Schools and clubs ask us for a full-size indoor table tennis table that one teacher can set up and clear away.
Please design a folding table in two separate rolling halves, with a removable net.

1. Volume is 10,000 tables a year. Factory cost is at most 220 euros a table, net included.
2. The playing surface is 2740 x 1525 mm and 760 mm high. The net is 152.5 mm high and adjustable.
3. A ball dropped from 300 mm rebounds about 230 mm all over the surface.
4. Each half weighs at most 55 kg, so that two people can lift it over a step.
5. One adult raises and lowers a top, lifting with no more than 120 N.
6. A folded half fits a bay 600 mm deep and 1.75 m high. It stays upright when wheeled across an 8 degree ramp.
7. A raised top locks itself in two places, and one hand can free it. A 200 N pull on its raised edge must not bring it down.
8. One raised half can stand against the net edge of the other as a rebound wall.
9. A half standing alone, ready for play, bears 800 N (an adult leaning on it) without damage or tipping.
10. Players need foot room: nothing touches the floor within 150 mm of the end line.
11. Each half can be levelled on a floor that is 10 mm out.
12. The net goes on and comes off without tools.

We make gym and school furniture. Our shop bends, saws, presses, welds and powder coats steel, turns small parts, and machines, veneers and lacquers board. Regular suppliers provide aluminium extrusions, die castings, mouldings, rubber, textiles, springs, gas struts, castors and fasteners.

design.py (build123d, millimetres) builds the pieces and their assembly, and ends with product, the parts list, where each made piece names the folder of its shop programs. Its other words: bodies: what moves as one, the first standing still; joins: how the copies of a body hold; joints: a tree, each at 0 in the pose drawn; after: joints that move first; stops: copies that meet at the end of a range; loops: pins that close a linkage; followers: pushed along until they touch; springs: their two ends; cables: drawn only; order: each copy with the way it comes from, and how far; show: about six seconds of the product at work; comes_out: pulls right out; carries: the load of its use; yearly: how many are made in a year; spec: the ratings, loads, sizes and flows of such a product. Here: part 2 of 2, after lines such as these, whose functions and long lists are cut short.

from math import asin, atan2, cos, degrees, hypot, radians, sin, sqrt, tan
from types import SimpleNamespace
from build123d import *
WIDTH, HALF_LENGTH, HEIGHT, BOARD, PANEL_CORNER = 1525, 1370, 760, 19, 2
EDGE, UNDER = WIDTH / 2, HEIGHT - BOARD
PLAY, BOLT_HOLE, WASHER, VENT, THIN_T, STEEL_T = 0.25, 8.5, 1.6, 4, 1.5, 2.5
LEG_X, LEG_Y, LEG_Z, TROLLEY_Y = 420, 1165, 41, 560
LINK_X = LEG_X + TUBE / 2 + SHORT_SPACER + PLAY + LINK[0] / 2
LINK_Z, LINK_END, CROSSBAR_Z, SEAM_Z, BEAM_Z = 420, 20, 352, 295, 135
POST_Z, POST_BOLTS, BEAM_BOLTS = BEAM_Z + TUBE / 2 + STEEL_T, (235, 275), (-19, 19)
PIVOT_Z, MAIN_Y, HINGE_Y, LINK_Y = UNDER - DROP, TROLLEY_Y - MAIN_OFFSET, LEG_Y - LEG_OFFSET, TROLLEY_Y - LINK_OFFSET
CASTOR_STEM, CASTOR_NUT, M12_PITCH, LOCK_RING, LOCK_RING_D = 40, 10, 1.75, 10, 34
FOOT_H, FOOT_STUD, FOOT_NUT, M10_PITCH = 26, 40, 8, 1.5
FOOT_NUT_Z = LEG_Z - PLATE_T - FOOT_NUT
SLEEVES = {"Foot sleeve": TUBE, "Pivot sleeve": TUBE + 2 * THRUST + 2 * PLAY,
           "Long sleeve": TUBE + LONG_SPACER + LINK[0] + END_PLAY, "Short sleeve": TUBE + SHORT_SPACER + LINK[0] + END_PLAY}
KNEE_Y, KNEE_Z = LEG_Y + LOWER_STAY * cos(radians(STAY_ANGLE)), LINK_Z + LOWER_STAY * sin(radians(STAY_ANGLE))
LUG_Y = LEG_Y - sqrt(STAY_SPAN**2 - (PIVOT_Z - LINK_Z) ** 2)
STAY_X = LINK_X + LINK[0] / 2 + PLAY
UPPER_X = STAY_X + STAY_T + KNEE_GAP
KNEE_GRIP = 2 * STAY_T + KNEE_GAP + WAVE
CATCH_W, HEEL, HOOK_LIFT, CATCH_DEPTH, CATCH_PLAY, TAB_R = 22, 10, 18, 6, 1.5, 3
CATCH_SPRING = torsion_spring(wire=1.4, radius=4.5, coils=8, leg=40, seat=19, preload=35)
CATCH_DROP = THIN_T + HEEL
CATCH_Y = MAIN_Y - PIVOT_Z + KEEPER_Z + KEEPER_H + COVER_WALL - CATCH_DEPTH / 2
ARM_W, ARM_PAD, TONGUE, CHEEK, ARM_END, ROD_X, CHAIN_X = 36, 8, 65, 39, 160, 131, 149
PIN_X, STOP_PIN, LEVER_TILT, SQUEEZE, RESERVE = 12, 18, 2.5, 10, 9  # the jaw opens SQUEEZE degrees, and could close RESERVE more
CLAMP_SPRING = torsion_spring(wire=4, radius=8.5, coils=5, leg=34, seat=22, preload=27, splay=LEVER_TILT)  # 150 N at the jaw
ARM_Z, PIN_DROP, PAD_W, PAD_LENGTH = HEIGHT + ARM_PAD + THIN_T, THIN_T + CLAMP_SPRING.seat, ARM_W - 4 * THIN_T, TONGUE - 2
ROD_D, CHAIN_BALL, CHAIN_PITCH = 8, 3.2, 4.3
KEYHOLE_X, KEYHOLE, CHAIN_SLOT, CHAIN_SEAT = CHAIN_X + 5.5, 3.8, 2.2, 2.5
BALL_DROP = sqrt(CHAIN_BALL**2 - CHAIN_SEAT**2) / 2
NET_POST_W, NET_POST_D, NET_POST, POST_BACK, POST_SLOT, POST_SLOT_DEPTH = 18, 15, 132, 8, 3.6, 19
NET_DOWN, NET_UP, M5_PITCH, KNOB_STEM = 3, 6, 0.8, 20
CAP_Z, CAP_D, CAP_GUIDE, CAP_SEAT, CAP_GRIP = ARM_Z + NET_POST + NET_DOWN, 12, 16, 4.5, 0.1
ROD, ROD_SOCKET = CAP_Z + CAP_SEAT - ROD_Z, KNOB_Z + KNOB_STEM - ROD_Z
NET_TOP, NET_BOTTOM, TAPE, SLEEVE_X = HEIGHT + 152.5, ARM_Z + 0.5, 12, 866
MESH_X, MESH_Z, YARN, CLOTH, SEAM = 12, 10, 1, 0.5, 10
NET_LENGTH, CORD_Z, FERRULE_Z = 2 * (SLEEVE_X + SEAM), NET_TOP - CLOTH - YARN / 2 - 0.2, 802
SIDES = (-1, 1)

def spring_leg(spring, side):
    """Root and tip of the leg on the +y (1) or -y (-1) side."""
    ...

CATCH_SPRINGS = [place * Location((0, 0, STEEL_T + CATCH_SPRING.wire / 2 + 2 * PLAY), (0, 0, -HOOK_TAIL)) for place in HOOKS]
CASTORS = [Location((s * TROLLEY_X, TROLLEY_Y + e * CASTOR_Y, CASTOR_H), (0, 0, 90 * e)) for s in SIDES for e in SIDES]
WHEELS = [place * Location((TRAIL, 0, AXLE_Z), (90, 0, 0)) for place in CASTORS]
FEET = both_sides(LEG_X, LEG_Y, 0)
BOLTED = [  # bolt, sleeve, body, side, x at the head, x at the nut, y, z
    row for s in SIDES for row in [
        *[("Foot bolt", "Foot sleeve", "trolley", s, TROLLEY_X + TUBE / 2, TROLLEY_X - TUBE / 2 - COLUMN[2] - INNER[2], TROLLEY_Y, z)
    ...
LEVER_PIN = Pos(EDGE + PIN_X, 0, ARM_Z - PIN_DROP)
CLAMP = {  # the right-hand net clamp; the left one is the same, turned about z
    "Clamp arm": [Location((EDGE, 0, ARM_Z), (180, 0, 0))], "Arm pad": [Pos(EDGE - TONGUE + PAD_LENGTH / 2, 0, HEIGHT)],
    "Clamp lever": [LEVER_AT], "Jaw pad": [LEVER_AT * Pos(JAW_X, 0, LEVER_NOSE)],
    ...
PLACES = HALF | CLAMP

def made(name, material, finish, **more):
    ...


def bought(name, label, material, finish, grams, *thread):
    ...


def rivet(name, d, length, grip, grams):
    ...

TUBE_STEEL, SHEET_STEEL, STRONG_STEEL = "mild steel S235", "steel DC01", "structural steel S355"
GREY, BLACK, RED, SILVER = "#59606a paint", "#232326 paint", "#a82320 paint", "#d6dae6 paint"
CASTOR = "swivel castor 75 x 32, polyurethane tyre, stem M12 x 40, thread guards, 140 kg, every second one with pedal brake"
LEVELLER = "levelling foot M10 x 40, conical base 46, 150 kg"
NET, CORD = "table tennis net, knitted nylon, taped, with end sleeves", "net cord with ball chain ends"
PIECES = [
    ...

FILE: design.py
    *[made(name, TUBE_STEEL, GREY) for name in ("Upright", "Spigot", "Trolley bar", "Keeper", "Post", "Saddle", "Beam", "Leg", "Leg bar", "Leg plate")],
    made("Head plate", SHEET_STEEL, GREY), *[made(name, STRONG_STEEL, "zinc steel") for name in SLEEVES],
    *[made(name, SHEET_STEEL, BLACK) for name in ("Pivot bracket", "Stay lug")], made("Catch base", SHEET_STEEL, RED),

    *[made(name, TUBE_STEEL, RED) for name in ("Link", "Lower stay", "Upper stay", "Catch hook", "Release bar")],
    made("Clamp arm", STRONG_STEEL, SILVER), *[made(name, SHEET_STEEL, SILVER) for name in ("Clamp lever", "Net post")],
    made("Catch spring", "spring steel", "blackened steel", flexible=True), made("Clamp spring", "spring steel", "blackened steel"),
    *[made(name, "PP", "black plastic") for name in ("Corner cap", "Post cap")],
    *[made(name, "rubber", "black rubber") for name in ("Arm pad", "Jaw pad")],
    made("Keeper cap", "PP", "#ecc400 plastic"),
    {name: {"bought": label} for name, label in [
        ("Foot bolt", "ISO4017 M8x60"), ("Pivot bolt", "ISO4017 M8x65"), ("Long link bolt", "ISO4017 M8x90"), ("Short link bolt", "ISO4017 M8x80"),
        ("Washer", "ISO7089 M8"), ("Lock nut", "ISO7040 M8"), ("Screw", "TAPPING 4.2x16"), ("Catch washer", "NYLON M6"),
        ("Thrust washer", "NYLON M12"), ("Knee spring", "DIN137 M8"), ("Knob nut", "CLINCH M5")]},
    rivet("Catch rivet", 6, 26, CATCH_W, 6), rivet("Clamp rivet", 6, 40, ARM_W, 9), rivet("Knee rivet", 8, 20, KNEE_GRIP, 9),
    bought("Lug bolt", "hexagon bolt ISO 4014 M8 x 40, 8.8", "zinc steel", "zinc steel", 21, True, 8, 1.25, -18, -40),
    bought("Rail plug", "ribbed tube plug 30 x 20", "polyethylene", "black plastic", 3),
    bought("Beam plug", "ribbed tube plug 40 x 40", "polyethylene", "#38393d plastic", 6),
    bought("Link plug", "ribbed tube plug 20 x 15", "polyethylene", "#d0281e plastic", 2),
    bought("Long spacer", "round spacer M12 x 15, outside 18, nylon", "PA6", "white plastic", 2.5),
    bought("Short spacer", "round spacer M12 x 4, outside 18, nylon", "PA6", "white plastic", 0.6),
    bought("Knee spacer", "round spacer M8 x 6, outside 16, nylon", "PA6", "black plastic", 1),
    bought("Castor nut", "hexagon weld nut DIN 929 M12", TUBE_STEEL, GREY, 14, False, 12, M12_PITCH, 0, CASTOR_NUT),
    bought("Lock ring", "knurled nut M12, 34 x 10", TUBE_STEEL, "blackened steel", 48, False, 12, M12_PITCH, 0, LOCK_RING),
    bought("Foot nut", "hexagon weld nut DIN 929 M10", TUBE_STEEL, GREY, 10, False, 10, M10_PITCH, 0, FOOT_NUT),
    bought("Castor head", CASTOR, "zinc steel", "zinc steel", 95, True, 12, M12_PITCH, 0, CASTOR_STEM),
    bought("Castor fork", CASTOR, "zinc steel", "zinc steel", 200),
    bought("Castor wheel", CASTOR, "rubber", "#85877f rubber", 150),

    bought("Castor brake", CASTOR, "PA6", "#d0281e plastic", 8),
    bought("Foot", LEVELLER, "PA6", "black plastic", 18),
    bought("Foot stud", LEVELLER, "zinc steel", "zinc steel", 32, True, 10, M10_PITCH, FOOT_H, FOOT_H + FOOT_STUD),
    bought("Thumb screw", "thumb screw M5 x 20, plastic head 20 with collar", "zinc steel", "black plastic", 7, True, 5, M5_PITCH, 0, -KNOB_STEM),
    bought("Net mesh", NET, "fabric", "#1b2320 fabric", 25), bought("Net tape", NET, "fabric", "white fabric", 12),
    bought("Net hem", NET, "fabric", "#202a24 fabric", 12), bought("Net sleeve", NET, "fabric", "black fabric", 4),
    bought("Ball chain", CORD, "zinc steel", "zinc steel", 2), bought("Ferrule", CORD, "PP", "black plastic", 1)]


def of(h, *names):
    """All copies of these pieces in half or clamp h."""
    return [f"{name}-{h * len(PLACES[name]) + i + 1}" for name in names for i in range(len(PLACES[name]))]


def one(h, name, i=0):
    return of(h, name)[i]


def at(h, x, y, z):
    return [-x, -y, z] if h else [x, y, z]


def bolting(h, keep):
    """Sleeves, head washers, bolts, nut washers and nuts of the rows of BOLTED that keep(bolt, body, side) picks."""
    rows = [i for i, (bolt, _, body, side, *_) in enumerate(BOLTED) if keep(bolt, body, side)]
    bolts, sleeves = ([one(h, BOLTED[i][k], [row[k] for row in BOLTED[:i]].count(BOLTED[i][k])) for i in rows if BOLTED[i][k]] for k in (0, 1))
    return [sleeves, [one(h, "Washer", 2 * i) for i in rows], bolts, [one(h, "Washer", 2 * i + 1) for i in rows], [one(h, "Lock nut", i) for i in rows]]


END = ("far", "near")
NET_COPIES = ["Net mesh-1", "Net tape-1", "Net hem-1", "Net sleeve-1", "Net sleeve-2"]
LEVERS_OPEN = {f"clamp {h + 1}": SQUEEZE for h in (0, 1)}
APART, NET_OFF = 300, 120
FOLDED = 172.6  # the knee's angle when the top has turned 90 degrees


def brake(h, castor):
    """The brake of this castor, if it has one."""
    return of(h, "Castor brake")[castor // 2:castor // 2 + castor % 2]


def bodies(h):
    def bolts(name):
        return sum(bolting(h, lambda bolt, body, side: body == name), [])

    return {f"{END[h]} {name}": members for name, members in {
        "trolley": of(h, "Upright", "Spigot", "Trolley bar", "Keeper", "Keeper cap", "Post", "Saddle", "Beam", "Beam plug", "Castor nut",
                      "Lock ring", "Castor head", "Long spacer") + of(h, "Head plate")[:2] + bolts("trolley"),
        "top": of(h, "Panel", "Side rail", "End rail", "Net rail", "Corner cap", "Rail plug", "Pivot bracket", "Stay lug", "Screw", "Catch base",
                  "Catch spring", "Catch rivet", "Catch washer", "Thrust washer") + of(h, "Knee spacer")[1:] + bolts("top"),
        "legs": of(h, "Leg", "Leg bar", "Leg plate", "Foot nut", "Short spacer") + of(h, "Head plate")[2:] + bolts("legs"),
        "lower stay": of(h, "Lower stay", "Knee spring", "Knee rivet") + of(h, "Knee spacer")[:1] + bolts("lower stay"),
        "upper stay": of(h, "Upper stay"), "hooks": of(h, "Catch hook", "Release bar"),
        **{f"link {i + 1}": [one(h, "Link", i), *of(h, "Link plug")[2 * i:2 * i + 2]] for i in (0, 1)},
        **{f"foot {i + 1}": [one(h, "Foot", i), one(h, "Foot stud", i)] for i in (0, 1)},
        **{f"fork {i + 1}": [one(h, "Castor fork", i), *brake(h, i)] for i in range(4)},
        **{f"wheel {i + 1}": [one(h, "Castor wheel", i)] for i in range(4)}}.items()}

def joints(h):
    def hinge(name, on, moves, point, axis=(1, 0, 0), **more):
        return {"name": f"{END[h]} {name}", "type": "hinge", "on": f"{END[h]} {on}", "moves": f"{END[h]} {moves}",
                "at": at(h, *point), "axis": at(h, *axis), **more}

    cleared = LEVERS_OPEN | {"apart": APART} | ({} if h else {"net off": NET_OFF})
    return [
        hinge("tilt", "trolley", "top", (0, MAIN_Y, PIVOT_Z)),
        hinge("leg hinge", "top", "legs", (0, HINGE_Y, PIVOT_Z)),
        *[hinge(f"link pin {i + 1}", "trolley", f"link {i + 1}", (s * LINK_X, LINK_Y, LINK_Z)) for i, s in enumerate(SIDES)],
        hinge("stay pin", "legs", "lower stay", (STAY_X, LEG_Y, LINK_Z)),
        hinge("knee", "lower stay", "upper stay", (UPPER_X, KNEE_Y, KNEE_Z), range=[0, FOLDED], after=cleared,
              holds_by=of(h, "Knee spring", "Upper stay")),
        hinge("catch", "top", "hooks", (0, CATCH_Y, UNDER - CATCH_DROP), range=[0, HOOK_LIFT]),
        *[hinge(f"leveller {i + 1}", "legs", f"foot {i + 1}", place.position, (0, 0, 1), type="screw", pitch=M10_PITCH, comes_out=True,
                after=cleared | {f"{END[h]} knee": FOLDED},  # it can be screwed right out only while the top is raised
                range=[rise / M10_PITCH * 360 for rise in (FOOT_NUT_Z - FOOT_H - FOOT_STUD - M10_PITCH, FOOT_NUT_Z - FOOT_H)]) for i, place in enumerate(FEET)],
        *[hinge(f"swivel {i + 1}", "trolley", f"fork {i + 1}", place.position, (0, 0, 1)) for i, place in enumerate(CASTORS)],
        *[hinge(f"axle {i + 1}", f"fork {i + 1}", f"wheel {i + 1}", place.position) for i, place in enumerate(WHEELS)]]


def net_joints(h):
    axis = {"on": "net set", "at": at(h, EDGE + ROD_X, 0, ARM_Z), "axis": [0, 0, 1], "comes_out": True}
    return [{"name": f"clamp {h + 1}", "type": "hinge", "on": "net set", "moves": f"lever {h + 1}", "at": at(h, *LEVER_PIN.position),
             "axis": at(h, 0, -1, 0), "range": [0, SQUEEZE]},
            {"name": f"height knob {h + 1}", "type": "screw", "moves": f"knob {h + 1}", "pitch": M5_PITCH, **axis,
             "range": [rise / M5_PITCH * 360 for rise in (NET_UP - KNOB_STEM, NET_UP)]},
            {"name": f"net height {h + 1}", "type": "slide", "moves": f"rod {h + 1}", "range": [-NET_DOWN, ROD], **axis}]


def loops(h):
    return [{"between": [f"{END[h]} {a}", f"{END[h]} {b}"], "at": at(h, *point), "axis": [1, 0, 0]} for a, b, point in [
        ("link 1", "legs", (-LINK_X, LEG_Y, LINK_Z)), ("link 2", "lower stay", (LINK_X, LEG_Y, LINK_Z)), ("upper stay", "top", (UPPER_X, LUG_Y, PIVOT_Z))]]


def joins(h):
    def join(kind, name, other):
        """Each copy of name to the copy of other that it belongs to."""
        many, few = of(h, name), of(h, other)
        return [[copy, few[i * len(few) // len(many)], kind] for i, copy in enumerate(many)]

    welds = [("Upright", "Trolley bar"), ("Keeper", "Trolley bar"), ("Saddle", "Post"), ("Leg", "Leg bar"), ("Leg plate", "Leg"),  # MIG
             ("Catch hook", "Release bar"), ("Net post", "Clamp arm"),
             ("Spigot", "Upright"),  # two plug welds through each side wall
             ("Castor nut", "Beam"), ("Foot nut", "Leg plate")]  # projection welds
    presses = [("Beam plug", "Beam"), ("Link plug", "Link"), ("Post cap", "Net rod"), ("Knob nut", "Clamp arm")]
    rails = of(h, "Side rail") + 2 * of(h, "Net rail")
    return [*[row for pair in welds for row in join("weld", *pair)], *[row for pair in presses for row in join("press", *pair)],
            *[[plug, rail, "press"] for plug, rail in zip(of(h, "Rail plug"), rails)],
            *[[plate, closed, "weld"] for plate, closed in zip(of(h, "Head plate"), of(h, "Upright", "Leg"))],
            *join("snap", "Keeper cap", "Keeper"), *join("glue", "Arm pad", "Clamp arm"), *join("glue", "Jaw pad", "Clamp lever")]


def springs(h):
    def tip(spring, place, side):
        return at(h, *(place * Pos(spring_leg(spring, side)[1])).position)

    return [{"copy": copy, "from": [fixed, tip(spring, place, 1)], "to": [moving, tip(spring, place, -1)]} for copy, spring, place, fixed, moving in [
        *[(one(h, "Catch spring", i), CATCH_SPRING, CATCH_SPRINGS[i], f"{END[h]} top", f"{END[h]} hooks") for i in (0, 1)],
        (one(h, "Clamp spring"), CLAMP_SPRING, CLAMP["Clamp spring"][0], "net set", f"lever {h + 1}")]]


def stops(h):
    return [
        {"joint": f"{END[h]} knee", "at": FOLDED, "between": of(h, "Catch base")[:1] + of(h, "Trolley bar")},
        {"joint": f"{END[h]} knee", "at": 0, "between": of(h, "Upper stay", "Lower stay")},
        *[{"joint": f"{END[h]} catch", "at": angle, "between": [one(h, "Catch hook"), one(h, "Catch base")]} for angle in (0, HOOK_LIFT)],
        {"joint": f"net height {h + 1}", "at": -NET_DOWN, "between": of(h, "Net rod", "Knob nut")},
        {"joint": f"clamp {h + 1}", "at": 0, "between": [one(h, "Jaw pad"), "Panel-1"]},
        {"joint": f"clamp {h + 1}", "at": SQUEEZE, "between": [one(h, "Clamp lever"), one(h, "Clamp rivet", 1)]}]


def put(h, names, way=None, travel=60):
    return {"put": names} | ({"from": at(h, *way), "travel": travel} if way else {})


def move(h, names, *path):
    return {"put": names, "path": [at(h, *way) for way in path]}


def group(name, *steps):
    return {"group": name, "steps": list(steps)}


def half_order(h):
    e, up, down, right, left = END[h], (0, 0, 1), (0, 0, -1), (1, 0, 0), (-1, 0, 0)
    in_beams = [copy for copy, place in zip(of(h, "Foot sleeve"), PLACES["Foot sleeve"]) if place.position.Z < POST_Z]

    def bolt_up(name):
        """Bolts come from outside, sleeves and nuts from between the frames."""
        return [move(h, [copy for copy in members if copy not in in_beams], (s * reach, 0, 0), (0, 0, -30), (0, 100, 0))
                for s in SIDES for members, reach in
                zip(bolting(h, lambda bolt, body, side: bolt == name and side == s), (-80, 20, 95, -20, -20)) if members]

    def hang(frame):
        """A frame takes its brackets before these are screwed to the panel."""
        sleeves, *fasteners = [members[frame::2] for members in bolting(h, lambda bolt, *_: bolt == "Pivot bolt")]
        washers = of(h, "Thrust washer")[4 * frame:4 * frame + 4]
        return [put(h, sleeves, right), put(h, washers[::3], right, 20), put(h, washers[1:3], left, 20),
                put(h, of(h, "Pivot bracket")[2 * frame:2 * frame + 2], up),
                *[put(h, [members[i]], (s * way, 0, 0), 70) for members, way in zip(fasteners, (1, 1, -1, -1)) for i, s in enumerate(SIDES)]]

    def plug_up(name, tube_number, way):
        return [put(h, [one(h, name, 2 * tube_number + i)], [s * v for v in way], 20) for i, s in enumerate((1, -1))]

    return [
        group(f"{e} trolley frame", put(h, of(h, "Trolley bar")), put(h, of(h, "Upright"), up, 200), put(h, of(h, "Spigot"), down),
              put(h, of(h, "Keeper") + of(h, "Head plate")[:2], up), *hang(0)),
        group(f"{e} leg frame", put(h, of(h, "Leg bar")), put(h, of(h, "Leg"), up, 400), put(h, of(h, "Leg plate"), down),
              put(h, of(h, "Foot nut"), down), put(h, of(h, "Head plate")[2:], up), *hang(1),
              put(h, of(h, "Foot", "Foot stud")[::2], down), put(h, of(h, "Foot", "Foot stud")[1::2], down)),
        *[group(f"{e} castor {k + 1}", put(h, of(h, "Castor head", "Castor fork", "Castor wheel")[k::4] + brake(h, k)), put(h, [one(h, "Lock ring", k)], up))
          for k in range(4)],
        *[step for i in (0, 1) for step in (
            group(f"{e} post {i + 1}", put(h, [one(h, "Post", i)]), put(h, [one(h, "Saddle", i)], down)),
            group(f"{e} beam {i + 1}", put(h, [one(h, "Beam", i)]),
                  *[put(h, [one(h, "Castor nut", 2 * i + k)], (0, s, 0)) for k, s in enumerate(SIDES)],
                  *plug_up("Beam plug", i, (0, SIDES[i], 0)), put(h, [f"@{e} castor {k + 1}" for k in (2 * i, 2 * i + 1)], down),
                  put(h, in_beams[2 * i:2 * i + 2], right)),
            group(f"{e} link {i + 1}", put(h, [one(h, "Link", i)]), *plug_up("Link plug", i, (0, 1, 0))))],
        group(f"{e} catch", put(h, of(h, "Release bar")), put(h, of(h, "Catch hook"), up), put(h, of(h, "Catch spring", "Catch washer"), up),
              put(h, of(h, "Catch base"), up), put(h, of(h, "Catch rivet"), right)),
        group(f"{e} stay", put(h, of(h, "Lower stay")), put(h, of(h, "Knee spacer")[:1], right),
              *[put(h, of(h, name), right) for name in ("Upper stay", "Knee spring", "Knee rivet")]),
        group(f"{e} apron", put(h, of(h, "End rail")), put(h, [one(h, "Corner cap", 0)], left), put(h, [one(h, "Corner cap", 1)], right),
              put(h, of(h, "Side rail"), (0, -1, 0)), put(h, of(h, "Rail plug")[:2], (0, -1, 0))),
        group(f"{e} half", put(h, of(h, "Panel")), put(h, [f"@{e} apron"], down), put(h, of(h, "Net rail"), down),
              *plug_up("Rail plug", 1, left), put(h, of(h, "Stay lug"), down),
              *[put(h, [f"@{e} {name}"], down) for name in ("catch", "leg frame", "trolley frame")], put(h, of(h, "Screw"), down),
              put(h, of(h, "Keeper cap"), up), put(h, [f"@{e} stay"], down), put(h, of(h, "Knee spacer")[1:], down), *bolt_up("Lug bolt"),
              put(h, of(h, "Long spacer", "Short spacer"), up), *[put(h, [f"@{e} link {i + 1}"], down, 30) for i in (0, 1)],
              *bolt_up("Long link bolt"), *bolt_up("Short link bolt"),
              *[put(h, [f"@{e} {name} {i + 1}"], down, 100) for name in ("post", "beam") for i in (0, 1)], *bolt_up("Foot bolt"))]


def clamp_order(h):
    up, down = (0, 0, 1), (0, 0, -1)
    return [group(f"jaw {h + 1}", put(h, of(h, "Clamp lever")), put(h, of(h, "Jaw pad"), up)),
            group(f"clamp {h + 1}", put(h, of(h, "Clamp arm")), put(h, of(h, "Knob nut"), up), put(h, of(h, "Net post"), up),
                  put(h, of(h, "Arm pad"), down),
                  put(h, of(h, "Clamp spring"), down), put(h, [f"@jaw {h + 1}"], down), put(h, of(h, "Clamp rivet"), (0, 1, 0))),
            group(f"capped rod {h + 1}", put(h, of(h, "Net rod")), put(h, of(h, "Post cap"), up))]


def each(function):
    return function(0) + function(1)


CORD_WAY = [("net set", CHAIN_X, FERRULE_Z + 3, (0, 0, 1)), ("rod {}", ROD_X + POST_BACK + 4, CAP_Z, (-0.2, 0, 1)),
            ("rod {}", ROD_X + 4, CORD_Z, (-1, 0, 0))]
product = {
    "name": "Folding table tennis table",
    "yearly": 10000,
    "pieces": {name: entry for piece in PIECES for name, entry in piece.items()},
    "bodies": bodies(0) | bodies(1) | {f"{body} {h + 1}": of(h, *names) for h in (0, 1) for body, *names in [
        ("lever", "Clamp lever", "Jaw pad"), ("knob", "Thumb screw"), ("rod", "Net rod", "Post cap")]} | {
        "net set": NET_COPIES + each(lambda h: of(h, "Clamp arm", "Arm pad", "Clamp spring", "Clamp rivet", "Net post", "Knob nut",
                                                  "Ball chain", "Ferrule"))},
    "joins": each(joins),
    "joints": [
        {"name": "apart", "type": "slide", "on": "far trolley", "moves": "near trolley", "at": [0, 0, 0], "axis": [0, -1, 0],
         "range": [0, APART], "comes_out": True, "after": LEVERS_OPEN},
        {"name": "net off", "type": "slide", "on": "far trolley", "moves": "net set", "at": [0, 0, HEIGHT], "axis": [0, -1, 0],
         "range": [0, NET_OFF], "comes_out": True, "after": LEVERS_OPEN | {"apart": APART}},
        *each(net_joints), *each(joints)],
    "loops": each(loops),
    "stops": each(stops) + [{"joint": "apart", "at": 0, "between": ["Panel-1", "Panel-2"]}],
    "followers": each(lambda h: [{"joint": f"{END[h]} catch", "between": [one(h, "Catch hook"), one(h, "Keeper cap")], "toward": -1},
                                 {"joint": f"net height {h + 1}", "between": of(h, "Net rod", "Thumb screw"), "toward": -1}]),
    "springs": each(springs),
    "cables": [{"d": YARN, "finish": "white fabric", "through": [
        [body.format(h + 1), at(h, EDGE + x, 0, z), [dx, 0, -dz if h else dz]] for h in (0, 1) for body, x, z, (dx, _, dz) in CORD_WAY[::1 - 2 * h]]}],
    "order": [
        *each(half_order), *each(clamp_order), put(0, ["@far half"]), put(1, ["@near half"], (0, 1, 0), APART),
        *[put(h, [f"@clamp {h + 1}"], (1, 0, 0), 100) for h in (0, 1)],
        group("net", put(0, NET_COPIES), *[put(h, [f"@capped rod {h + 1}"], (0, 0, 1), 160) for h in (0, 1)]), put(0, ["@net"], (0, 0, 1), 160),
        put(0, ["Thumb screw-1", "Thumb screw-2"], (0, 0, -1)),
        *[move(h, of(h, "Ball chain", "Ferrule"), (0, 0, BALL_DROP + (THIN_T - CHAIN_PITCH) / 2), (KEYHOLE_X - CHAIN_X, 0, 0), (0, 0, 60))
          for h in (0, 1)]],
    "show": [
        {"move": LEVERS_OPEN, "seconds": 0.7}, {"move": {"apart": APART}, "seconds": 1.3},
        {"move": dict.fromkeys(LEVERS_OPEN, 0), "seconds": 0.5}, {"move": {"near knee": FOLDED}, "seconds": 3.5}],
    "carries": [{"on": ["Panel-1"], "newtons": 800}],
    "spec": {"size": [2 * (EDGE + ARM_END), 2 * HALF_LENGTH, NET_TOP], "grams": 101000},
}
